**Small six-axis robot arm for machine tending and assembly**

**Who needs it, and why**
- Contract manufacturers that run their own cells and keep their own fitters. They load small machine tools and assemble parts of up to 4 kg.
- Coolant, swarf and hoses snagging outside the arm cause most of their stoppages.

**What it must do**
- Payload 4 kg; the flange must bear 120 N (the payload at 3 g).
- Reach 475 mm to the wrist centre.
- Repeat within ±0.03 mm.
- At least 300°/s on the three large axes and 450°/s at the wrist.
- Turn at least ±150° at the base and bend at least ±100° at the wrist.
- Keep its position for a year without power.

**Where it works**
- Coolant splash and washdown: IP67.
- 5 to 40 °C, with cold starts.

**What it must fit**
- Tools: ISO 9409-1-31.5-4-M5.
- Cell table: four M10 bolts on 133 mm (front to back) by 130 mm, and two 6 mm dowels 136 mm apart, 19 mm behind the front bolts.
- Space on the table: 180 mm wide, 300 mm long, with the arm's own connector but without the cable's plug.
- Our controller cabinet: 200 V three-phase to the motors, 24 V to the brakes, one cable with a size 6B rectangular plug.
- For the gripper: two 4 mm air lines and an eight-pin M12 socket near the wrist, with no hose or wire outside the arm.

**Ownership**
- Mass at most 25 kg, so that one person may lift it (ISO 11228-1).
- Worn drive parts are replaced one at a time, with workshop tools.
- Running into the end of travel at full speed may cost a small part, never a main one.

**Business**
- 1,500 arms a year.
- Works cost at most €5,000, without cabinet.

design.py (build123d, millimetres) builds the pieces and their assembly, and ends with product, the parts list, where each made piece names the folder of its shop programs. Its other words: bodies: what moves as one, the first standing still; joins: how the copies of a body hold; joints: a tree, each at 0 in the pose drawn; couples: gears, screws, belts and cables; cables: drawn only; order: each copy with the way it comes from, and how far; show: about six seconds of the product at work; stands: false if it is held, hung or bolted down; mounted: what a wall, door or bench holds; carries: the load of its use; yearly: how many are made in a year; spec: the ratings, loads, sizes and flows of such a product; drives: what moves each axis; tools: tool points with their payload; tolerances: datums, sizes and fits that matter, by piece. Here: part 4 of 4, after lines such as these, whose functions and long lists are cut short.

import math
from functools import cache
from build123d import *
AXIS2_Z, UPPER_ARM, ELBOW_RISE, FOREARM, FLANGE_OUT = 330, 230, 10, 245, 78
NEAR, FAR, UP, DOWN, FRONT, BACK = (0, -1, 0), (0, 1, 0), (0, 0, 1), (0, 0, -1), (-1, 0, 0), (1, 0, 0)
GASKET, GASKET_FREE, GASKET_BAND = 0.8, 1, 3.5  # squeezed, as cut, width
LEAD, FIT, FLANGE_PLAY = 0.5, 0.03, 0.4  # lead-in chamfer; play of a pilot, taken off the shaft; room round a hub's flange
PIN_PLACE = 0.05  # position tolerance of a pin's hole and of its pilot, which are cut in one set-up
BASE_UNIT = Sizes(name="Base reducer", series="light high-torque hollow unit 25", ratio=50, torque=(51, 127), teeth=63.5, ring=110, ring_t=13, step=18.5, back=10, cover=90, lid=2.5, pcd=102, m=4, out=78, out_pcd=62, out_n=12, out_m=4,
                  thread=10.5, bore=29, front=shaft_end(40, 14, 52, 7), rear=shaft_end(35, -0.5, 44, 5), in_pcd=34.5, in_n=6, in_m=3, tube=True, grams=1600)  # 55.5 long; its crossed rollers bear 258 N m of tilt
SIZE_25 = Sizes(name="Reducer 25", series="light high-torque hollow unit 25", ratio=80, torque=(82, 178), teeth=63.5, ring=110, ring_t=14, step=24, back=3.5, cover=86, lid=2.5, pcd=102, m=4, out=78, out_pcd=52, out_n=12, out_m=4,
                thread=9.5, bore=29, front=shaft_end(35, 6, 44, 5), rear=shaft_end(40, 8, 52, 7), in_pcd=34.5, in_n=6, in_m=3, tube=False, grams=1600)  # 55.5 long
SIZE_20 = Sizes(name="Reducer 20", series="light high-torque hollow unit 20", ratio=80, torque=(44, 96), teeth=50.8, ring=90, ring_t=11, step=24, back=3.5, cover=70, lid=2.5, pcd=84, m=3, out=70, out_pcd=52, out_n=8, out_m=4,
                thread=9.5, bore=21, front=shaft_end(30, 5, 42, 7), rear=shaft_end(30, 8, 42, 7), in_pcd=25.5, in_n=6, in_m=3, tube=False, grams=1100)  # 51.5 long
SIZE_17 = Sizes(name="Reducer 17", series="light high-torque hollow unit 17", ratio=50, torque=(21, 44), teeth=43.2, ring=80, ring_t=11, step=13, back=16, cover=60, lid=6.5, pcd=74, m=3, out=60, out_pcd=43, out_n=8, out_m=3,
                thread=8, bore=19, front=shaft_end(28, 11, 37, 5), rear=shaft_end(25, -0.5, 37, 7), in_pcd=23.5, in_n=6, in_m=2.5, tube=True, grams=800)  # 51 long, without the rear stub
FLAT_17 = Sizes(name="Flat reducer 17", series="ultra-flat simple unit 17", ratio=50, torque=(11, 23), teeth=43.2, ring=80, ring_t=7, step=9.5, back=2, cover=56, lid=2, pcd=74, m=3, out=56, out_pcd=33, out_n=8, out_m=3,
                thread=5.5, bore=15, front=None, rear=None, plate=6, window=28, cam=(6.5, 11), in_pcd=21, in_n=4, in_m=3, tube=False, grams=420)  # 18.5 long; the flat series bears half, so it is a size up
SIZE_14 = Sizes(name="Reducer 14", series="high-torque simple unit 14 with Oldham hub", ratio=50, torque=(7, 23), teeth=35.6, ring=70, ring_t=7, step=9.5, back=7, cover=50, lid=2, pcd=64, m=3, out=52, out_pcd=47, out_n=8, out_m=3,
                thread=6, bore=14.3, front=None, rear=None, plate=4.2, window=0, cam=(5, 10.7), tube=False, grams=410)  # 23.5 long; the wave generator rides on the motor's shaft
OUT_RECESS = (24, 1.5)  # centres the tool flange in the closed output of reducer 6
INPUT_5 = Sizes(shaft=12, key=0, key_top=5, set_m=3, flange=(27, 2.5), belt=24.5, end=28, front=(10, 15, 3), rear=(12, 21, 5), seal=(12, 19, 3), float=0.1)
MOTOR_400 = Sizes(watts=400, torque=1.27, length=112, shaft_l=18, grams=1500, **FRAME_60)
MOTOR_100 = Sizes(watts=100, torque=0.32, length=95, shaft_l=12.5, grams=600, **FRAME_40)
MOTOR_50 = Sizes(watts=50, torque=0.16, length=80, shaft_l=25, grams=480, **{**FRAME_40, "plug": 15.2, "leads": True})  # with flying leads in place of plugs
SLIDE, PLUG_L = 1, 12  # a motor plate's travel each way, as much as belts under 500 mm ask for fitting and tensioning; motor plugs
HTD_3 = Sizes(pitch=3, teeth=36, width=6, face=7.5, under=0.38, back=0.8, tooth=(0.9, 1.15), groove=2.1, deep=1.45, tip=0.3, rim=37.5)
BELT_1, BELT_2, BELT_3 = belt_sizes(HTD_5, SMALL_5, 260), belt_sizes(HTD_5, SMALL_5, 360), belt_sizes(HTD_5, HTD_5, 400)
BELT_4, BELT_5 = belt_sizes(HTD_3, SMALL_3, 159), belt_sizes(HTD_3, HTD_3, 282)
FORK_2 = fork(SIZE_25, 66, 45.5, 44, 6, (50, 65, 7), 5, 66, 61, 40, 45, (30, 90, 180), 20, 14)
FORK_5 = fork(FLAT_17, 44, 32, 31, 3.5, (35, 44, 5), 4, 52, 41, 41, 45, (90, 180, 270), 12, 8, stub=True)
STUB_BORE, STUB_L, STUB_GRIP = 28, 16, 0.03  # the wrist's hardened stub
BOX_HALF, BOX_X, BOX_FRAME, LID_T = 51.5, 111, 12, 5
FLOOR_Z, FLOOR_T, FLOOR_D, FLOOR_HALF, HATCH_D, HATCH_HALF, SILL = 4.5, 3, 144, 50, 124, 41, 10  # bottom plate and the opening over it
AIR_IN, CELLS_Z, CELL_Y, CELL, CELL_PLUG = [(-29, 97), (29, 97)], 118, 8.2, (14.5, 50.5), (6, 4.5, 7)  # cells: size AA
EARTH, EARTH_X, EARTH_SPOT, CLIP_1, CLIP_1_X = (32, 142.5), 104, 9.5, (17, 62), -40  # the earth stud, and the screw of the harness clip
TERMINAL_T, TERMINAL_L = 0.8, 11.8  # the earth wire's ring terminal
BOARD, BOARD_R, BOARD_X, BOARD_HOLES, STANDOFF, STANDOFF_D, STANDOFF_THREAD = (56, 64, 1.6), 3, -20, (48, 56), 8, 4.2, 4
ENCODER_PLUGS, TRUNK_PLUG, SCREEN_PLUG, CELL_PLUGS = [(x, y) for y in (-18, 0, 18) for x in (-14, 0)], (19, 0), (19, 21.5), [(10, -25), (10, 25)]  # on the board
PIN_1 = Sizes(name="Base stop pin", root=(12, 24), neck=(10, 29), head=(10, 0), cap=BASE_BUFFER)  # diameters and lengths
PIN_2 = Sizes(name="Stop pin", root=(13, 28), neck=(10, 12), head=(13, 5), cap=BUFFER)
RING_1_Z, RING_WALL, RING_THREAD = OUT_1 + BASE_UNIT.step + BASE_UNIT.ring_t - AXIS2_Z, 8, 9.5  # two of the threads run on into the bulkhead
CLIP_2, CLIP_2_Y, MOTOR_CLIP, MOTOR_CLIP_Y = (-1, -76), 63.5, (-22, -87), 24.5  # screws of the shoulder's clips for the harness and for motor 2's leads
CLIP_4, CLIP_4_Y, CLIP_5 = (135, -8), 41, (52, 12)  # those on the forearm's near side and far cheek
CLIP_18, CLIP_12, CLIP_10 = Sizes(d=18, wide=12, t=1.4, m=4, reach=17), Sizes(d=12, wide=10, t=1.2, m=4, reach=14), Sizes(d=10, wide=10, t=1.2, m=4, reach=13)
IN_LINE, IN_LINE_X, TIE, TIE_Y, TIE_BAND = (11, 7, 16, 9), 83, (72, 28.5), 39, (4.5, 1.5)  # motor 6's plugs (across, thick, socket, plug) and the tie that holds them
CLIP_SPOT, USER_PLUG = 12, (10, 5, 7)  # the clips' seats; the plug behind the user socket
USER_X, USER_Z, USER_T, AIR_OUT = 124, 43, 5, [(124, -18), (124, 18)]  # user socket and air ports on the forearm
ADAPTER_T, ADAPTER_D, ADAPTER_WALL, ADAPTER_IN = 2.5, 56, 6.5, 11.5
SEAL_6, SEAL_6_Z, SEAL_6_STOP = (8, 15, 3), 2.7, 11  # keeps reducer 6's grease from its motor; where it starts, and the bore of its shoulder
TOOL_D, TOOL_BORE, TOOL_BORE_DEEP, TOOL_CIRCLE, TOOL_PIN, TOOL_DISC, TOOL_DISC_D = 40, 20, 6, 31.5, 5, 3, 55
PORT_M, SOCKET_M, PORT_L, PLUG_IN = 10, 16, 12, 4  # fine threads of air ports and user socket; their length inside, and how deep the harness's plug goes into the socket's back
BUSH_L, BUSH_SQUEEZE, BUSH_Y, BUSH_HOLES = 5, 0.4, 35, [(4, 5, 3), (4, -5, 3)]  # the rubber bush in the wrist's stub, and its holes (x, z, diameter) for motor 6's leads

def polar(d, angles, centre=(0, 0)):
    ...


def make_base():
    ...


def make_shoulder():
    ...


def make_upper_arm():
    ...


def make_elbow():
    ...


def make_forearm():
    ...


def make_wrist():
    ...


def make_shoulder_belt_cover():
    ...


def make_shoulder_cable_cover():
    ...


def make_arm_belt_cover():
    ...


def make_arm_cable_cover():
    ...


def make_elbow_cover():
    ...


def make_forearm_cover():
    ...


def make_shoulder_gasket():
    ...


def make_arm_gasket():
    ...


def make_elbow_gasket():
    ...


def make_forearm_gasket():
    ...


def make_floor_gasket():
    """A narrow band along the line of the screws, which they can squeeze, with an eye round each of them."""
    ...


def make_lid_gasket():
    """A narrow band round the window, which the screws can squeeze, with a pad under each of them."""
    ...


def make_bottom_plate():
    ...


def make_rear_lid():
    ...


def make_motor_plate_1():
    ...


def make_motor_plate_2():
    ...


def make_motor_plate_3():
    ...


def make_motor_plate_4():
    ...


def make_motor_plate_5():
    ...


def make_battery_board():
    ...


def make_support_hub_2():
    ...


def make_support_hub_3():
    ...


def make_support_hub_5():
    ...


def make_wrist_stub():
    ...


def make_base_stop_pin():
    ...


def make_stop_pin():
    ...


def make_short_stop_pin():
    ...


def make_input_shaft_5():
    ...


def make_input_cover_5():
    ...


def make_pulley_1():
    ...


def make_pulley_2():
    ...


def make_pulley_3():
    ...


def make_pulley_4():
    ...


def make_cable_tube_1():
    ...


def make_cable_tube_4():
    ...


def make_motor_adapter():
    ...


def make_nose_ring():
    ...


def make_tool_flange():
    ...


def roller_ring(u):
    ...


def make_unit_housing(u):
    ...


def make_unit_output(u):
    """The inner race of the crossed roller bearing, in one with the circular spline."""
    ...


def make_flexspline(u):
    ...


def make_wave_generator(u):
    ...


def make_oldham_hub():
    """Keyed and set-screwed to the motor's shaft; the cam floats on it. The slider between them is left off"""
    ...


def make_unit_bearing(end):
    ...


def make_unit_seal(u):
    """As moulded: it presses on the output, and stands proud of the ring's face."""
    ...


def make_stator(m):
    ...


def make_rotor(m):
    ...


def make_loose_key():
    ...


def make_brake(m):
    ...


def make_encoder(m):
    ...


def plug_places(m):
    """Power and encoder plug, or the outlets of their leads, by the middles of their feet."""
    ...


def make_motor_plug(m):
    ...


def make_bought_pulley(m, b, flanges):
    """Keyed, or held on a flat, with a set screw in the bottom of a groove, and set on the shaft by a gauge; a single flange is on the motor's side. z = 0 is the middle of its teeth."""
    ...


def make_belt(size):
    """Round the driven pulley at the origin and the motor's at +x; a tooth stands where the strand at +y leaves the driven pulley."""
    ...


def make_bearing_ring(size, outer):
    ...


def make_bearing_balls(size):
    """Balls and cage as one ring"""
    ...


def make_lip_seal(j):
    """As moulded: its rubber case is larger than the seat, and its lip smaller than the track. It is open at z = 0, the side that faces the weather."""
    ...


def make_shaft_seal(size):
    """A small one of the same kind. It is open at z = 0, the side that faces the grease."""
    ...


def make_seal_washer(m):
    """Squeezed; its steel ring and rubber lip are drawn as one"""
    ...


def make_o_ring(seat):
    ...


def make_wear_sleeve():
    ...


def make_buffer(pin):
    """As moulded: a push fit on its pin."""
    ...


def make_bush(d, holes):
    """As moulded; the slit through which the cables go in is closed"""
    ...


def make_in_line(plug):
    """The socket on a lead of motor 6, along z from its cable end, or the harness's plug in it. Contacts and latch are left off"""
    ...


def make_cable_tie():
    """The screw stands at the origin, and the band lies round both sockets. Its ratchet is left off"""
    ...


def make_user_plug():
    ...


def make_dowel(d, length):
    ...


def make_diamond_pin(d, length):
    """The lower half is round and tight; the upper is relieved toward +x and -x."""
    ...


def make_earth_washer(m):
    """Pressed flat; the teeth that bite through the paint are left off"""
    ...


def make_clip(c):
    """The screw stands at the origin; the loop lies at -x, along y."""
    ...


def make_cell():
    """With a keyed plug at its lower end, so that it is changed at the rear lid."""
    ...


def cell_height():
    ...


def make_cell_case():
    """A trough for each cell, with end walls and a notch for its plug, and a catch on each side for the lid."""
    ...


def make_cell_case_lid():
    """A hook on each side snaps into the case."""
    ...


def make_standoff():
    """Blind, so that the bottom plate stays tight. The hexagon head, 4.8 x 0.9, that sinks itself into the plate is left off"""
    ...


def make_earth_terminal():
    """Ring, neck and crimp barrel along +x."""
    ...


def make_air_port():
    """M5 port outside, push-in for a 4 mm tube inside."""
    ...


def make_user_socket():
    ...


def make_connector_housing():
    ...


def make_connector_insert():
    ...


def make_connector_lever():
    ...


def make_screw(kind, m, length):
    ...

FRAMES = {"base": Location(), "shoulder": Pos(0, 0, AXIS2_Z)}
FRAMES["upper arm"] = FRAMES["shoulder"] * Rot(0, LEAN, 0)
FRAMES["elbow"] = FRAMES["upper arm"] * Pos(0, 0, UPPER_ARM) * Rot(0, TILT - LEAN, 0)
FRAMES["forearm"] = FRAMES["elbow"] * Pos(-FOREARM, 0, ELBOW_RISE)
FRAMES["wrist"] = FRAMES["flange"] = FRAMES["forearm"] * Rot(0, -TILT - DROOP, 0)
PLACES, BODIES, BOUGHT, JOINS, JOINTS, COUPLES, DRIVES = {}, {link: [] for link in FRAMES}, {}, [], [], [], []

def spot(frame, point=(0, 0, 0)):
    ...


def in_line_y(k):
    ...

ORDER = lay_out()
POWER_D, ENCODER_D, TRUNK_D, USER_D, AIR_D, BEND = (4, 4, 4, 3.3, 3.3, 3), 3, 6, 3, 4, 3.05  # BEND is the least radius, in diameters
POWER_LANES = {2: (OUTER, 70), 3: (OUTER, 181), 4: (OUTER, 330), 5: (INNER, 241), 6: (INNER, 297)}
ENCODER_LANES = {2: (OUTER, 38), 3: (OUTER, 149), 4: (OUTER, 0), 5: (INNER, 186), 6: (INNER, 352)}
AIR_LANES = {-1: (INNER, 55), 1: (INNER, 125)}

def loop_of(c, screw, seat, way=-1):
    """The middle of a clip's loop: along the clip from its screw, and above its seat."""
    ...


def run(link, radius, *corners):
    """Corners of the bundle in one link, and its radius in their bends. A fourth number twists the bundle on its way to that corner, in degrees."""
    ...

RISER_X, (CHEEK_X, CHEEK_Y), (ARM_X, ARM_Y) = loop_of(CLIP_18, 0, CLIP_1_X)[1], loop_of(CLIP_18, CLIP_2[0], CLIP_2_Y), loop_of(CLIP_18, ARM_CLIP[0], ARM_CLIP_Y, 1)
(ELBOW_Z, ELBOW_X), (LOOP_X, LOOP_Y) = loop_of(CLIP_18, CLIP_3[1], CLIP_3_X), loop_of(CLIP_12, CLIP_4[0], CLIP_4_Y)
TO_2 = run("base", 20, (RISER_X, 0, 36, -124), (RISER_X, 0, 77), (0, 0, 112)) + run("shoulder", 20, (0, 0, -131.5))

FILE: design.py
TO_3 = (TO_2 + run("shoulder", 20, (-35, 8, -117), (CHEEK_X, CHEEK_Y, -117), (CHEEK_X, CHEEK_Y, -63), (0, CHEEK_Y + 2, 0))
        + run("upper arm", 20, (0, 19, 0), (ARM_X, 19, 64), (ARM_X, ARM_Y, 97), (ARM_X, ARM_Y, 172)))
TO_4 = (TO_3 + run("upper arm", 16.5, (-27, 76, 204), (-27, 76, 240), (6, 76, 236))
        + run("elbow", 16, (6, 23, 7.5), (ELBOW_X, 23, ELBOW_Z), (ELBOW_X, -15, ELBOW_Z)))
TO_END = (TO_4 + run("elbow", 16, (-2, -13, 12), (-32, 0, ELBOW_RISE))
          + run("forearm", 16, (LOOP_X, 0, 0, 10)) + run("forearm", 14.5, (LOOP_X, 31, -2), (LOOP_X, 29, -32), (LOOP_X, -LOOP_Y, -30), (LOOP_X, -LOOP_Y, 13.5), (LOOP_X, -32, 13.5)))


def located(link, *points):
    """Corners of a cable: link, place, and a radius if that is not the cable's least."""
    return [(link, Vector(spot(FRAMES[link], p)), 0) for p in points]


def lane(bundle, place):
    """A line's place in the bundle, carried round each corner."""
    corners = [located(link, point)[0][1] for link, point, *_ in bundle]
    off, way, points = Vector(*polar(2 * place[0], [place[1]])[0]), Vector(UP), []
    for (link, _, radius, twist), at, onward in zip(bundle, corners, corners[1:] + [2 * corners[-1] - corners[-2]]):
        off, turn = off.rotate(Axis((0, 0, 0), way), twist), (onward - at).normalized()
        mitre, inward = way + turn, turn - way * turn.dot(way)
        points.append((link, at + off - way * (off.dot(mitre) / way.dot(mitre)), radius - off.dot(inward.normalized()) if inward.length > 0.01 else 0))
        off, way = off - mitre * (2 * off.dot(mitre) / mitre.dot(mitre)), turn
    return points


def cable(d, colour, *parts):
    """Straight runs between the corners, which are rounded."""
    corners = [corner for part in parts for corner in part]
    legs = [b[1] - a[1] for a, b in zip(corners, corners[1:])]
    ways = [leg.normalized() for leg in legs]
    runs = [0, *[max(r, BEND * d) * math.tan(math.radians(a.get_angle(b)) / 2) for (*_, r), a, b in zip(corners[1:], ways, ways[1:])], 0]
    room = [min(1, 0.98 * leg.length / max(runs[k] + runs[k + 1], 1e-6)) for k, leg in enumerate(legs)]
    through = [(*corners[0][:2], ways[0])]
    for k, (link, at, _) in enumerate(corners[1:-1], 1):
        run = runs[k] * min(room[k - 1], room[k])
        through += [(link, at - ways[k - 1] * run, ways[k - 1]), (link, at + ways[k] * run, ways[k])] if run > 0.1 else [(link, at, ways[k])]
    return {"d": d, "finish": colour, "through": [[link, [round(v, 2) for v in at], [round(v, 4) for v in way]] for link, at, way in through + [(*corners[-1][:2], ways[-1])]]}


def to_plug(n, k, link, lead):
    """The last corner and the end of a cable at one of motor n's two plugs: motor 6's leads leave toward the front, motor 3's plugs take it from behind, the others' from the side."""
    m, stator = (MOTOR_400, MOTOR_400, MOTOR_400, MOTOR_100, MOTOR_100, MOTOR_50)[n - 1], next(d["by"][0] for d in DRIVES if d["joint"] == f"axis {n}")
    frame, (x, y, z) = PLACES[stator[:-2]][int(stator[-1]) - 1], plug_places(m)[k]
    end, way = (Vector(m.frame / 2 + POWER_D[n - 1] / 2 + 0.1, y, z + PLUG_L / 2), UP) if m.leads else (Vector(x + m.plug / 2, y, z - PLUG_L / 2), DOWN) if n == 3 else (Vector(x + m.plug, y, z), BACK)
    return [(link, Vector(spot(frame, end + Vector(way) * out)), 0) for out in (lead, 0)]


def from_connector(side, z, on_to=14):
    """Out of the connector, and round motor 1 on that side."""
    return located("base", *[(x, side * y, z) for x, y in ((BOX_X + GASKET + LID_T + 2, 11), (106, 11), (95, 38), (on_to, 38))])


def from_board(plug, rise):
    return located("base", *[(BOARD_X + plug[0], plug[1], z) for z in (FLOOR_Z - GASKET - FLOOR_T + STANDOFF + BOARD[2], rise)])


def to_motor_2(k, turn_in, turn_back, beside):
    """In a loop through the front of the bowl, and back through its clip."""
    z, y = loop_of(CLIP_10, MOTOR_CLIP[1], MOTOR_CLIP_Y)
    return located("shoulder", turn_in, (turn_back, y, z + beside), (MOTOR_CLIP[0] + 8, y, z + beside)) + to_plug(2, k, "shoulder", 4)


def in_line_end(k, along, lead):
    return located("forearm", *[(IN_LINE_X + along + out, in_line_y(k), TIE[1]) for out in (lead, 0)])


def from_motor_6(k, beside, turn_x):
    """Out through the bush in the wrist's stub, half a turn round axis 5, and through the clip on the far cheek to its socket."""
    (x, hole_z, _), (z, y) = BUSH_HOLES[k], loop_of(CLIP_10, CLIP_5[1], FORK_5.seat, 1)
    outlet = to_plug(6, k, "wrist", 5)[::-1]
    level = (FRAMES["wrist"].inverse() * Pos(outlet[0][1])).position.Y
    turn = located("forearm", (turn_x, y + 2, hole_z - 6), (turn_x, y + 2, z + beside), (CLIP_5[0] - 12, y + k, z + beside), (CLIP_5[0] + 12, y + k, z + beside))
    return [*outlet, *located("wrist", (x, level, hole_z), (x, y + 2, hole_z)), *turn, *in_line_end(k, 0, -5)]


def harness():
    power = lambda n, *parts: cable(POWER_D[n - 1], "orange rubber", *parts)
    encoder = lambda *parts: cable(ENCODER_D, "green rubber", *parts)
    cell_x, air_y, air_z, inside = BOX_X + GASKET - cell_height(), *AIR_IN[1], BOX_X + GASKET + LID_T
    lead = lambda side: located("base", *[(cell_x, side * CELL_Y, z) for z in (CELLS_Z - CELL[1] / 2 - CELL_PLUG[2], 78)], (92, side * 36, 76), (20, side * 43, 76))
    air = lambda side: located("base", *[(x, side * y, air_z) for x, y in ((inside - 4, air_y), (100.5, air_y), (88, 34.5), (40, 34.5))], (16, side * 30, 50))
    earth = located("base", *[(EARTH_X + 2, EARTH[0], z) for z in (EARTH[1] - TERMINAL_L, 114)], (101.5, 21.5, 104), (101.5, 21.5, 80), (101.5, 8, 62), (inside + 2, 8, 62))
    to_port = lambda side, level: located("forearm", *[(USER_X, side * AIR_OUT[1][1], z) for z in (level, USER_Z - 4)])
    plugged = lambda k, *corners: located("forearm", *corners) + in_line_end(k, sum(IN_LINE[2:]), 10 + 4 * k)
    rows, plugs = {2: (-1, 38), 3: (1, 42), 4: (-1, 32), 5: (1, 36), 6: (-1, 44)}, {2: 2, 3: 4, 4: 1, 5: 3, 6: 0}  # places in the connector and on the board
    power_from = lambda n, bundle: (from_connector(*rows[n]), lane(bundle, POWER_LANES[n]))
    encoder_from = lambda n, bundle: (from_board(ENCODER_PLUGS[plugs[n]], 22), lane(bundle, ENCODER_LANES[n]))
    return [cable(2.8, "yellow rubber", earth),
            cable(1.6, "yellow rubber", from_connector(1, 24), from_board(SCREEN_PLUG, 24)[::-1]),
            *[cable(2, "red rubber", lead(side), from_board(plug, 30)[::-1]) for side, plug in zip((-1, 1), CELL_PLUGS)],
            cable(TRUNK_D, "green rubber", from_connector(1, 29.5), from_board(TRUNK_PLUG, 29.5)[::-1]),
            power(1, from_connector(-1, 25, 45), located("base", (6, -54, 22)), to_plug(1, 1, "base", 21.5)),
            encoder(from_board(ENCODER_PLUGS[5], 23), to_plug(1, 0, "base", 12)),
            power(2, *power_from(2, TO_2), to_motor_2(0, (-52, -14, -110), -48, 2)),
            encoder(*encoder_from(2, TO_2), to_motor_2(1, (-60, -12, -124), -56, -3)),
            power(3, *power_from(3, TO_3), located("upper arm", (57, 72, 172)), to_plug(3, 1, "upper arm", 15)),
            encoder(*encoder_from(3, TO_3), located("upper arm", (51, 68, 169)), to_plug(3, 0, "upper arm", 13)),
            power(4, *power_from(4, TO_4), located("elbow", (ELBOW_X + 2, -32, 21)), to_plug(4, 0, "elbow", 16)),
            encoder(*encoder_from(4, TO_4), located("elbow", (ELBOW_X - 2, -27, 20)), to_plug(4, 1, "elbow", 10.5)),
            power(5, *power_from(5, TO_END), located("forearm", (117.5, 14, 12)), to_plug(5, 1, "forearm", 11)),
            encoder(*encoder_from(5, TO_END), located("forearm", (121, 18, 9.5)), to_plug(5, 0, "forearm", 14)),
            power(6, *power_from(6, TO_END), plugged(0, (116, -10, 17))),
            encoder(*encoder_from(6, TO_END), plugged(1, (119.5, -15, 20), (119.5, 24, 25))),
            power(6, from_motor_6(0, -2, -22)),
            encoder(from_motor_6(1, 2, -27)),
            cable(USER_D, "grey rubber", from_connector(1, 49), lane(TO_END, (0, 0)), located("forearm", (LOOP_X, -14, 13.5), (USER_X, 0, 16), (USER_X, 0, USER_Z - PORT_L + PLUG_IN - USER_PLUG[2]))),
            *[cable(AIR_D, "blue plastic", air(side), lane(TO_END, place), to_port(side, 13.5 - 2 * side)) for side, place in AIR_LANES.items()]]


if __name__ == "__main__":
    assembly = Compound(children=[
        PLACES["Base"][0] * make_base(),  # Base-1
        PLACES["Base stop pin"][0] * make_base_stop_pin(),  # Base stop pin-1
        PLACES["Cable tube 1"][0] * make_cable_tube_1(),  # Cable tube 1-1
        PLACES["Shoulder"][0] * make_shoulder(),  # Shoulder-1
        PLACES["Pulley 1"][0] * make_pulley_1(),  # Pulley 1-1
        PLACES["Motor plate 1"][0] * make_motor_plate_1(),  # Motor plate 1-1
        PLACES["Upper arm"][0] * make_upper_arm(),  # Upper arm-1
        *[at * make_stop_pin() for at in PLACES["Stop pin"]],  # Stop pin
        PLACES["Pulley 2"][0] * make_pulley_2(),  # Pulley 2-1
        PLACES["Support hub 2"][0] * make_support_hub_2(),  # Support hub 2-1
        PLACES["Motor plate 2"][0] * make_motor_plate_2(),  # Motor plate 2-1
        PLACES["Motor plate 3"][0] * make_motor_plate_3(),  # Motor plate 3-1
        PLACES["Elbow"][0] * make_elbow(),  # Elbow-1
        *[at * make_short_stop_pin() for at in PLACES["Short stop pin"]],  # Short stop pin
        PLACES["Pulley 3"][0] * make_pulley_3(),  # Pulley 3-1
        PLACES["Support hub 3"][0] * make_support_hub_3(),  # Support hub 3-1
        PLACES["Cable tube 4"][0] * make_cable_tube_4(),  # Cable tube 4-1
        PLACES["Forearm"][0] * make_forearm(),  # Forearm-1
        PLACES["Pulley 4"][0] * make_pulley_4(),  # Pulley 4-1
        PLACES["Motor plate 4"][0] * make_motor_plate_4(),  # Motor plate 4-1
        PLACES["Wrist"][0] * make_wrist(),  # Wrist-1
        PLACES["Input shaft 5"][0] * make_input_shaft_5(),  # Input shaft 5-1
        PLACES["Input cover 5"][0] * make_input_cover_5(),  # Input cover 5-1
        PLACES["Support hub 5"][0] * make_support_hub_5(),  # Support hub 5-1
        PLACES["Wrist stub"][0] * make_wrist_stub(),  # Wrist stub-1
        PLACES["Motor plate 5"][0] * make_motor_plate_5(),  # Motor plate 5-1
        PLACES["Motor adapter"][0] * make_motor_adapter(),  # Motor adapter-1
        PLACES["Nose ring"][0] * make_nose_ring(),  # Nose ring-1
        PLACES["Tool flange"][0] * make_tool_flange(),  # Tool flange-1
        PLACES["Floor gasket"][0] * make_floor_gasket(),  # Floor gasket-1
        PLACES["Bottom plate"][0] * make_bottom_plate(),  # Bottom plate-1
        PLACES["Battery board"][0] * make_battery_board(),  # Battery board-1
        PLACES["Lid gasket"][0] * make_lid_gasket(),  # Lid gasket-1
        PLACES["Rear lid"][0] * make_rear_lid(),  # Rear lid-1
        *[at * make_shoulder_gasket() for at in PLACES["Shoulder gasket"]],  # Shoulder gasket
        PLACES["Shoulder belt cover"][0] * make_shoulder_belt_cover(),  # Shoulder belt cover-1
        *[at * make_arm_gasket() for at in PLACES["Arm gasket"]],  # Arm gasket
        PLACES["Arm belt cover"][0] * make_arm_belt_cover(),  # Arm belt cover-1
        *[at * make_forearm_gasket() for at in PLACES["Forearm gasket"]],  # Forearm gasket
        *[at * make_forearm_cover() for at in PLACES["Forearm cover"]],  # Forearm cover
        PLACES["Shoulder cable cover"][0] * make_shoulder_cable_cover(),  # Shoulder cable cover-1
        PLACES["Arm cable cover"][0] * make_arm_cable_cover(),  # Arm cable cover-1
        PLACES["Elbow gasket"][0] * make_elbow_gasket(),  # Elbow gasket-1
        PLACES["Elbow cover"][0] * make_elbow_cover(),  # Elbow cover-1
        *[at * make_air_port() for at in PLACES["Air port"]],  # Air port
        *[at * make_cell() for at in PLACES["Backup cell"]],  # Backup cell
        PLACES["Base buffer"][0] * make_buffer(PIN_1),  # Base buffer-1
        PLACES["Base reducer crossed rollers"][0] * roller_ring(BASE_UNIT),  # Base reducer crossed rollers-1
        PLACES["Base reducer flexspline"][0] * make_flexspline(BASE_UNIT),  # Base reducer flexspline-1
        PLACES["Base reducer front bearing"][0] * make_unit_bearing(BASE_UNIT.front),  # Base reducer front bearing-1
        PLACES["Base reducer housing"][0] * make_unit_housing(BASE_UNIT),  # Base reducer housing-1
        PLACES["Base reducer output"][0] * make_unit_output(BASE_UNIT),  # Base reducer output-1
        PLACES["Base reducer rear bearing"][0] * make_unit_bearing(BASE_UNIT.rear),  # Base reducer rear bearing-1
        PLACES["Base reducer seal"][0] * make_unit_seal(BASE_UNIT),  # Base reducer seal-1
        PLACES["Base reducer wave generator"][0] * make_wave_generator(BASE_UNIT),  # Base reducer wave generator-1
        PLACES["Bearing 10x15x3 balls"][0] * make_bearing_balls(INPUT_5.front),  # Bearing 10x15x3 balls-1
        PLACES["Bearing 10x15x3 inner ring"][0] * make_bearing_ring(INPUT_5.front, False),  # Bearing 10x15x3 inner ring-1
        PLACES["Bearing 10x15x3 outer ring"][0] * make_bearing_ring(INPUT_5.front, True),  # Bearing 10x15x3 outer ring-1
        PLACES["Bearing 12x21x5 balls"][0] * make_bearing_balls(INPUT_5.rear),  # Bearing 12x21x5 balls-1
        PLACES["Bearing 12x21x5 inner ring"][0] * make_bearing_ring(INPUT_5.rear, False),  # Bearing 12x21x5 inner ring-1
        PLACES["Bearing 12x21x5 outer ring"][0] * make_bearing_ring(INPUT_5.rear, True),  # Bearing 12x21x5 outer ring-1
        PLACES["Bearing 35x44x5 balls"][0] * make_bearing_balls(FORK_5.bearing),  # Bearing 35x44x5 balls-1
        PLACES["Bearing 35x44x5 inner ring"][0] * make_bearing_ring(FORK_5.bearing, False),  # Bearing 35x44x5 inner ring-1
        PLACES["Bearing 35x44x5 outer ring"][0] * make_bearing_ring(FORK_5.bearing, True),  # Bearing 35x44x5 outer ring-1
        *[at * make_bearing_balls(FORK_2.bearing) for at in PLACES["Bearing 50x65x7 balls"]],  # Bearing 50x65x7 balls
        *[at * make_bearing_ring(FORK_2.bearing, False) for at in PLACES["Bearing 50x65x7 inner ring"]],  # Bearing 50x65x7 inner ring
        *[at * make_bearing_ring(FORK_2.bearing, True) for at in PLACES["Bearing 50x65x7 outer ring"]],  # Bearing 50x65x7 outer ring
        PLACES["Belt 1"][0] * make_belt(BELT_1),  # Belt 1-1
        PLACES["Belt 2"][0] * make_belt(BELT_2),  # Belt 2-1
        PLACES["Belt 3"][0] * make_belt(BELT_3),  # Belt 3-1
        PLACES["Belt 4"][0] * make_belt(BELT_4),  # Belt 4-1

        PLACES["Belt 5"][0] * make_belt(BELT_5),  # Belt 5-1
        *[at * make_buffer(PIN_2) for at in PLACES["Buffer"]],  # Buffer
        *[at * make_clip(CLIP_10) for at in PLACES["Cable clip 10"]],  # Cable clip 10
        PLACES["Cable clip 12"][0] * make_clip(CLIP_12),  # Cable clip 12-1
        *[at * make_clip(CLIP_18) for at in PLACES["Cable clip 18"]],  # Cable clip 18
        PLACES["Cable tie"][0] * make_cable_tie(),  # Cable tie-1
        PLACES["Cell case"][0] * make_cell_case(),  # Cell case-1
        PLACES["Cell case lid"][0] * make_cell_case_lid(),  # Cell case lid-1
        PLACES["Connector housing"][0] * make_connector_housing(),  # Connector housing-1
        PLACES["Connector insert"][0] * make_connector_insert(),  # Connector insert-1
        PLACES["Connector lever"][0] * make_connector_lever(),  # Connector lever-1
        PLACES["Dowel 3x6"][0] * make_diamond_pin(3, 6),  # Dowel 3x6-1
        *[at * make_diamond_pin(3, 8) for at in PLACES["Dowel 3x8"]],  # Dowel 3x8
        PLACES["Dowel 3x24"][0] * make_dowel(3, 24),  # Dowel 3x24-1
        *[at * make_diamond_pin(4, 10) for at in PLACES["Dowel 4x10"]],  # Dowel 4x10
        PLACES["Earth terminal"][0] * make_earth_terminal(),  # Earth terminal-1
        *[at * make_earth_washer(3) for at in PLACES["Earth washer M3"]],  # Earth washer M3
        *[at * make_earth_washer(4) for at in PLACES["Earth washer M4"]],  # Earth washer M4
        PLACES["Flat reducer 17 crossed rollers"][0] * roller_ring(FLAT_17),  # Flat reducer 17 crossed rollers-1
        PLACES["Flat reducer 17 flexspline"][0] * make_flexspline(FLAT_17),  # Flat reducer 17 flexspline-1
        PLACES["Flat reducer 17 housing"][0] * make_unit_housing(FLAT_17),  # Flat reducer 17 housing-1
        PLACES["Flat reducer 17 output"][0] * make_unit_output(FLAT_17),  # Flat reducer 17 output-1
        PLACES["Flat reducer 17 seal"][0] * make_unit_seal(FLAT_17),  # Flat reducer 17 seal-1
        PLACES["Flat reducer 17 wave generator"][0] * make_wave_generator(FLAT_17),  # Flat reducer 17 wave generator-1
        *[at * make_in_line(True) for at in PLACES["Lead plug"]],  # Lead plug
        *[at * make_in_line(False) for at in PLACES["Lead socket"]],  # Lead socket
        *[at * make_lip_seal(FORK_2) for at in PLACES["Lip seal"]],  # Lip seal
        PLACES["Motor 50 W brake"][0] * make_brake(MOTOR_50),  # Motor 50 W brake-1
        PLACES["Motor 50 W encoder"][0] * make_encoder(MOTOR_50),  # Motor 50 W encoder-1
        PLACES["Motor 50 W key"][0] * make_loose_key(),  # Motor 50 W key-1
        *[at * make_motor_plug(MOTOR_50) for at in PLACES["Motor 50 W lead outlet"]],  # Motor 50 W lead outlet
        PLACES["Motor 50 W rotor"][0] * make_rotor(MOTOR_50),  # Motor 50 W rotor-1
        PLACES["Motor 50 W stator"][0] * make_stator(MOTOR_50),  # Motor 50 W stator-1
        *[at * make_brake(MOTOR_100) for at in PLACES["Motor 100 W brake"]],  # Motor 100 W brake
        *[at * make_encoder(MOTOR_100) for at in PLACES["Motor 100 W encoder"]],  # Motor 100 W encoder
        *[at * make_motor_plug(MOTOR_100) for at in PLACES["Motor 100 W plug"]],  # Motor 100 W plug
        *[at * make_rotor(MOTOR_100) for at in PLACES["Motor 100 W rotor"]],  # Motor 100 W rotor
        *[at * make_stator(MOTOR_100) for at in PLACES["Motor 100 W stator"]],  # Motor 100 W stator
        *[at * make_brake(MOTOR_400) for at in PLACES["Motor 400 W brake"]],  # Motor 400 W brake
        *[at * make_encoder(MOTOR_400) for at in PLACES["Motor 400 W encoder"]],  # Motor 400 W encoder
        *[at * make_motor_plug(MOTOR_400) for at in PLACES["Motor 400 W plug"]],  # Motor 400 W plug
        *[at * make_rotor(MOTOR_400) for at in PLACES["Motor 400 W rotor"]],  # Motor 400 W rotor
        *[at * make_stator(MOTOR_400) for at in PLACES["Motor 400 W stator"]],  # Motor 400 W stator
        PLACES["Motor pulley 1"][0] * make_bought_pulley(MOTOR_400, BELT_1.driver, 1),  # Motor pulley 1-1
        PLACES["Motor pulley 2"][0] * make_bought_pulley(MOTOR_400, BELT_2.driver, 2),  # Motor pulley 2-1
        PLACES["Motor pulley 3"][0] * make_bought_pulley(MOTOR_400, BELT_3.driver, 2),  # Motor pulley 3-1
        PLACES["Motor pulley 4"][0] * make_bought_pulley(MOTOR_100, BELT_4.driver, 1),  # Motor pulley 4-1
        PLACES["Motor pulley 5"][0] * make_bought_pulley(MOTOR_100, BELT_5.driver, 2),  # Motor pulley 5-1
        PLACES["O-ring 49"][0] * make_o_ring(FORK_5.neck),  # O-ring 49-1
        PLACES["O-ring 53"][0] * make_o_ring(ADAPTER_D),  # O-ring 53-1
        *[at * make_o_ring(FORK_2.neck) for at in PLACES["O-ring 63"]],  # O-ring 63
        PLACES["Pulley 5"][0] * make_bought_pulley(INPUT_5, HTD_3, 0),  # Pulley 5-1
        PLACES["Reducer 14 Oldham hub"][0] * make_oldham_hub(),  # Reducer 14 Oldham hub-1
        PLACES["Reducer 14 crossed rollers"][0] * roller_ring(SIZE_14),  # Reducer 14 crossed rollers-1
        PLACES["Reducer 14 flexspline"][0] * make_flexspline(SIZE_14),  # Reducer 14 flexspline-1
        PLACES["Reducer 14 housing"][0] * make_unit_housing(SIZE_14),  # Reducer 14 housing-1
        PLACES["Reducer 14 output"][0] * make_unit_output(SIZE_14),  # Reducer 14 output-1
        PLACES["Reducer 14 seal"][0] * make_unit_seal(SIZE_14),  # Reducer 14 seal-1
        PLACES["Reducer 14 wave generator"][0] * make_wave_generator(SIZE_14),  # Reducer 14 wave generator-1
        PLACES["Reducer 17 crossed rollers"][0] * roller_ring(SIZE_17),  # Reducer 17 crossed rollers-1
        PLACES["Reducer 17 flexspline"][0] * make_flexspline(SIZE_17),  # Reducer 17 flexspline-1
        PLACES["Reducer 17 front bearing"][0] * make_unit_bearing(SIZE_17.front),  # Reducer 17 front bearing-1
        PLACES["Reducer 17 housing"][0] * make_unit_housing(SIZE_17),  # Reducer 17 housing-1
        PLACES["Reducer 17 output"][0] * make_unit_output(SIZE_17),  # Reducer 17 output-1
        PLACES["Reducer 17 rear bearing"][0] * make_unit_bearing(SIZE_17.rear),  # Reducer 17 rear bearing-1
        PLACES["Reducer 17 seal"][0] * make_unit_seal(SIZE_17),  # Reducer 17 seal-1
        PLACES["Reducer 17 wave generator"][0] * make_wave_generator(SIZE_17),  # Reducer 17 wave generator-1
        PLACES["Reducer 20 crossed rollers"][0] * roller_ring(SIZE_20),  # Reducer 20 crossed rollers-1
        PLACES["Reducer 20 flexspline"][0] * make_flexspline(SIZE_20),  # Reducer 20 flexspline-1
        PLACES["Reducer 20 front bearing"][0] * make_unit_bearing(SIZE_20.front),  # Reducer 20 front bearing-1
        PLACES["Reducer 20 housing"][0] * make_unit_housing(SIZE_20),  # Reducer 20 housing-1
        PLACES["Reducer 20 output"][0] * make_unit_output(SIZE_20),  # Reducer 20 output-1
        PLACES["Reducer 20 rear bearing"][0] * make_unit_bearing(SIZE_20.rear),  # Reducer 20 rear bearing-1
        PLACES["Reducer 20 seal"][0] * make_unit_seal(SIZE_20),  # Reducer 20 seal-1
        PLACES["Reducer 20 wave generator"][0] * make_wave_generator(SIZE_20),  # Reducer 20 wave generator-1
        PLACES["Reducer 25 crossed rollers"][0] * roller_ring(SIZE_25),  # Reducer 25 crossed rollers-1
        PLACES["Reducer 25 flexspline"][0] * make_flexspline(SIZE_25),  # Reducer 25 flexspline-1
        PLACES["Reducer 25 front bearing"][0] * make_unit_bearing(SIZE_25.front),  # Reducer 25 front bearing-1
        PLACES["Reducer 25 housing"][0] * make_unit_housing(SIZE_25),  # Reducer 25 housing-1
        PLACES["Reducer 25 output"][0] * make_unit_output(SIZE_25),  # Reducer 25 output-1
        PLACES["Reducer 25 rear bearing"][0] * make_unit_bearing(SIZE_25.rear),  # Reducer 25 rear bearing-1
        PLACES["Reducer 25 seal"][0] * make_unit_seal(SIZE_25),  # Reducer 25 seal-1
        PLACES["Reducer 25 wave generator"][0] * make_wave_generator(SIZE_25),  # Reducer 25 wave generator-1
        *[at * make_seal_washer(3) for at in PLACES["Sealing washer M3"]],  # Sealing washer M3
        *[at * make_seal_washer(4) for at in PLACES["Sealing washer M4"]],  # Sealing washer M4
        PLACES["Shaft seal 8x15x3"][0] * make_shaft_seal(SEAL_6),  # Shaft seal 8x15x3-1
        PLACES["Shaft seal 12x19x3"][0] * make_shaft_seal(INPUT_5.seal),  # Shaft seal 12x19x3-1
        *[at * make_standoff() for at in PLACES["Standoff"]],  # Standoff
        PLACES["User plug"][0] * make_user_plug(),  # User plug-1
        PLACES["User socket"][0] * make_user_socket(),  # User socket-1
        *[at * make_wear_sleeve() for at in PLACES["Wear sleeve"]],  # Wear sleeve
        PLACES["Wrist bush"][0] * make_bush(STUB_BORE, [(-x, z, d) for x, z, d in BUSH_HOLES]),  # Wrist bush-1
        PLACES["Wrist lip seal"][0] * make_lip_seal(FORK_5),  # Wrist lip seal-1
        PLACES["Button screw M3x6"][0] * make_screw("Button", 3, 6),  # Button screw M3x6-1
        *[at * make_screw("Button", 3, 12) for at in PLACES["Button screw M3x12"]],  # Button screw M3x12
        PLACES["Button screw M4x6"][0] * make_screw("Button", 4, 6),  # Button screw M4x6-1
        *[at * make_screw("Button", 4, 8) for at in PLACES["Button screw M4x8"]],  # Button screw M4x8
        *[at * make_screw("Button", 4, 12) for at in PLACES["Button screw M4x12"]],  # Button screw M4x12
        *[at * make_screw("Cap", 2.5, 10) for at in PLACES["Cap screw M2.5x10"]],  # Cap screw M2.5x10
        *[at * make_screw("Cap", 3, 5) for at in PLACES["Cap screw M3x5"]],  # Cap screw M3x5
        *[at * make_screw("Cap", 3, 6) for at in PLACES["Cap screw M3x6"]],  # Cap screw M3x6
        *[at * make_screw("Cap", 3, 8) for at in PLACES["Cap screw M3x8"]],  # Cap screw M3x8
        *[at * make_screw("Cap", 3, 10) for at in PLACES["Cap screw M3x10"]],  # Cap screw M3x10
        *[at * make_screw("Cap", 3, 12) for at in PLACES["Cap screw M3x12"]],  # Cap screw M3x12
        *[at * make_screw("Cap", 3, 14) for at in PLACES["Cap screw M3x14"]],  # Cap screw M3x14
        *[at * make_screw("Cap", 3, 16) for at in PLACES["Cap screw M3x16"]],  # Cap screw M3x16
        *[at * make_screw("Cap", 3, 20) for at in PLACES["Cap screw M3x20"]],  # Cap screw M3x20
        *[at * make_screw("Cap", 4, 8) for at in PLACES["Cap screw M4x8"]],  # Cap screw M4x8
        *[at * make_screw("Cap", 4, 10) for at in PLACES["Cap screw M4x10"]],  # Cap screw M4x10
        *[at * make_screw("Cap", 4, 12) for at in PLACES["Cap screw M4x12"]],  # Cap screw M4x12
        *[at * make_screw("Cap", 4, 14) for at in PLACES["Cap screw M4x14"]],  # Cap screw M4x14
        *[at * make_screw("Cap", 4, 16) for at in PLACES["Cap screw M4x16"]],  # Cap screw M4x16
        *[at * make_screw("Cap", 4, 20) for at in PLACES["Cap screw M4x20"]],  # Cap screw M4x20
        *[at * make_screw("Countersunk", 3, 8) for at in PLACES["Countersunk screw M3x8"]],  # Countersunk screw M3x8
        *[at * make_screw("Countersunk", 3, 10) for at in PLACES["Countersunk screw M3x10"]],  # Countersunk screw M3x10
        PLACES["Set screw M3x4"][0] * make_screw("Set", 3, 4),  # Set screw M3x4-1
        PLACES["Set screw M3x5"][0] * make_screw("Set", 3, 5),  # Set screw M3x5-1
        *[at * make_screw("Set", 3, 8) for at in PLACES["Set screw M3x8"]],  # Set screw M3x8
        *[at * make_screw("Set", 4, 8) for at in PLACES["Set screw M4x8"]],  # Set screw M4x8
    ])

MADE = [(["Base"], "aluminium A356", "black paint"),
        (["Shoulder", "Upper arm", "Elbow", "Forearm", "Wrist"], "aluminium A356", "white paint"),
        (["Shoulder belt cover", "Shoulder cable cover", "Arm belt cover", "Arm cable cover", "Elbow cover", "Forearm cover"], "aluminium A380", "white paint"),
        (["Shoulder gasket", "Arm gasket", "Elbow gasket", "Forearm gasket"], "rubber NBR", "#d0d0d0 rubber"), (["Floor gasket", "Lid gasket"], "rubber NBR", "black rubber"),
        (["Rear lid"], "aluminium 5052-H32", "black paint"), (["Bottom plate", "Motor plate 1", "Motor plate 2", "Motor plate 3", "Motor plate 5"], "mild steel S235", "zinc steel"), (["Motor plate 4"], "aluminium 5052-H32", "aluminium"),
        (["Support hub 2", "Support hub 3", "Support hub 5", "Pulley 1", "Pulley 2", "Pulley 3", "Pulley 4", "Input cover 5", "Motor adapter"], "aluminium 6061-T6", "aluminium"),
        (["Base stop pin", "Stop pin", "Short stop pin"], "alloy steel 42CrMo4", "blackened steel"), (["Input shaft 5"], "alloy steel 42CrMo4", "ground steel"), (["Wrist stub"], "stainless steel 420", "ground steel"),
        (["Cable tube 1", "Cable tube 4"], "acetal (POM)", "white plastic"), (["Nose ring", "Tool flange"], "steel C45", "blackened steel"), (["Battery board"], "FR4", "green plastic")]


def pinned(pilot, pilot_d, pin, pin_d):
    """A pilot and the pin's hole that goes with it, by points on their axes."""
    return [{"at": list(at), "d": d, "position": PIN_PLACE} for at, d in ((pilot, pilot_d), (pin, pin_d))]


product = {
    "name": "Six-axis industrial robot arm, 4 kg, 475 mm reach",
    "yearly": 1500,
    "pieces": {**{name: {"folder": name.lower().replace(" ", "_"), "material": material, "finish": finish} for names, material, finish in MADE for name in names}, **BOUGHT},
    "bodies": BODIES,
    # Every screw that has no earth washer goes in with thread locker, which also seals the holes that are tapped through; the pilots and faces of reducers,
    # motor adapter and tool flange are set on flange sealant. Neither film is drawn or listed
    "joins": JOINS,
    "joints": JOINTS,
    "couples": COUPLES,
    "drives": sorted(DRIVES, key=lambda drive: drive["joint"]),
    "tools": [{"on": "Tool flange-1", "at": spot(FRAMES["flange"], (-FLANGE_OUT, 0, 0)), "payload_kg": 4}],
    # Supply: everything comes from the controller's cabinet through the rear connector. Its stop circuit cuts the amplifiers and the brake rail.
    #   Motor rails: six amplifiers, 200 V three-phase. Motors 1 to 3: 2.8 A, 8.4 A peak; 4 and 5: 1.1 A, 3.3 A peak; 6: 0.6 A, 1.8 A peak.
    #   Brake rail: 24 V, 0.3 A a brake, one output each. An orange set of ETFE cores carries three twisted phases, earth and the brake pair to each motor:
    #     0.5 mm2 to motors 1 to 3, 0.3 mm2 to motors 4 and 5, 0.2 mm2 to motor 6; at most 5.6 A/mm2 at rated current.
    #   Encoder rail: 5 V, 0.6 A in all, with six data pairs, by the screened green trunk to the battery board; a green set with a screened data pair runs from there to each encoder.
    #   Backup rail: two 3.6 V cells, by the red leads to the board and through a fuse and a diode each, and one resistor, to all six encoders, 0.2 mA.
    #   Earth: the connector's own earth terminal takes the trunk's screen, the motors' earth cores, the yellow wire to the stud in the base, and the thin one to the board's screen net.
    #     That net is apart from 0 V: it takes each encoder's screen by the seventh way of its plug, and is bonded to the bottom plate by the pads under the board's screws.
    #     Each other link is earthed by the core of its motor, through unpainted and unanodised seats, and each cover and the rear lid by a toothed washer under one of its screws.
    #   Connector: 18 phases, 12 brake, 14 encoder and 8 user wires take 52 of its 55 contacts; a row of brake contacts stands between phases and data.
    #   Motor 6's flying leads end in two sockets under the forearm's far cover, one for phases and brake, the other for the encoder and its screen.
    #   User lines: eight wires, 30 V 2 A, by the grey set to the plug behind the socket on the forearm; two blue 4 mm air tubes from the rear lid to the ports beside it.
    "cables": harness(),
    "order": ORDER,
    "show": [{"move": {"axis 1": -55, "axis 2": 50, "axis 3": 5, "axis 5": 27}, "seconds": 1.2}, {"move": {"axis 2": 68, "axis 3": 0, "axis 5": 14, "axis 6": 90}, "seconds": 0.7},
             {"move": {"axis 2": 25, "axis 3": -5, "axis 5": 62}, "seconds": 0.7}, {"move": {"axis 1": 120, "axis 4": 90, "axis 5": 20, "axis 6": -90}, "seconds": 1.4},
             {"move": {"axis 2": 55, "axis 3": -35, "axis 5": -25, "axis 6": -270}, "seconds": 0.9}, {"move": {f"axis {n}": 0 for n in range(1, 7)}, "seconds": 1.3}],
    "tolerances": {"Shoulder": {"datums": [[0, -FORK_2.ring_y, FORK_2.unit.pcd / 2], [0, -FORK_2.seat + 5, FORK_2.unit.ring / 2]],
                                "features": [*pinned((0, 5 - FORK_2.seat, 0), FORK_2.unit.ring, (FORK_2.unit.pcd / 2, 3 - FORK_2.ring_y, 0), 4),
                                             *pinned((0, 0, RING_1_Z - 5), BASE_UNIT.ring, (BASE_UNIT.pcd / 2, 0, RING_1_Z + 3), 4)]},
                   "Tool flange": {"features": pinned((0, 0, -0.5), OUT_RECESS[0] - FIT, (-SIZE_14.out_pcd / 2, 0, TOOL_DISC / 2), 3)}},
    "stands": False,
    "mounted": ["Base-1"],
    "carries": [{"on": ["Tool flange-1"], "newtons": 40}],
    "spec": {"grams": 21000, "ip": 67, "mates": [["Tool flange-1", "PCD 31.5"]], "loads": [{"on": "Tool flange-1", "newtons": 120, "way": [0, 0, -1], "at": spot(FRAMES["flange"], (-FLANGE_OUT, 0, 0))}]},
}
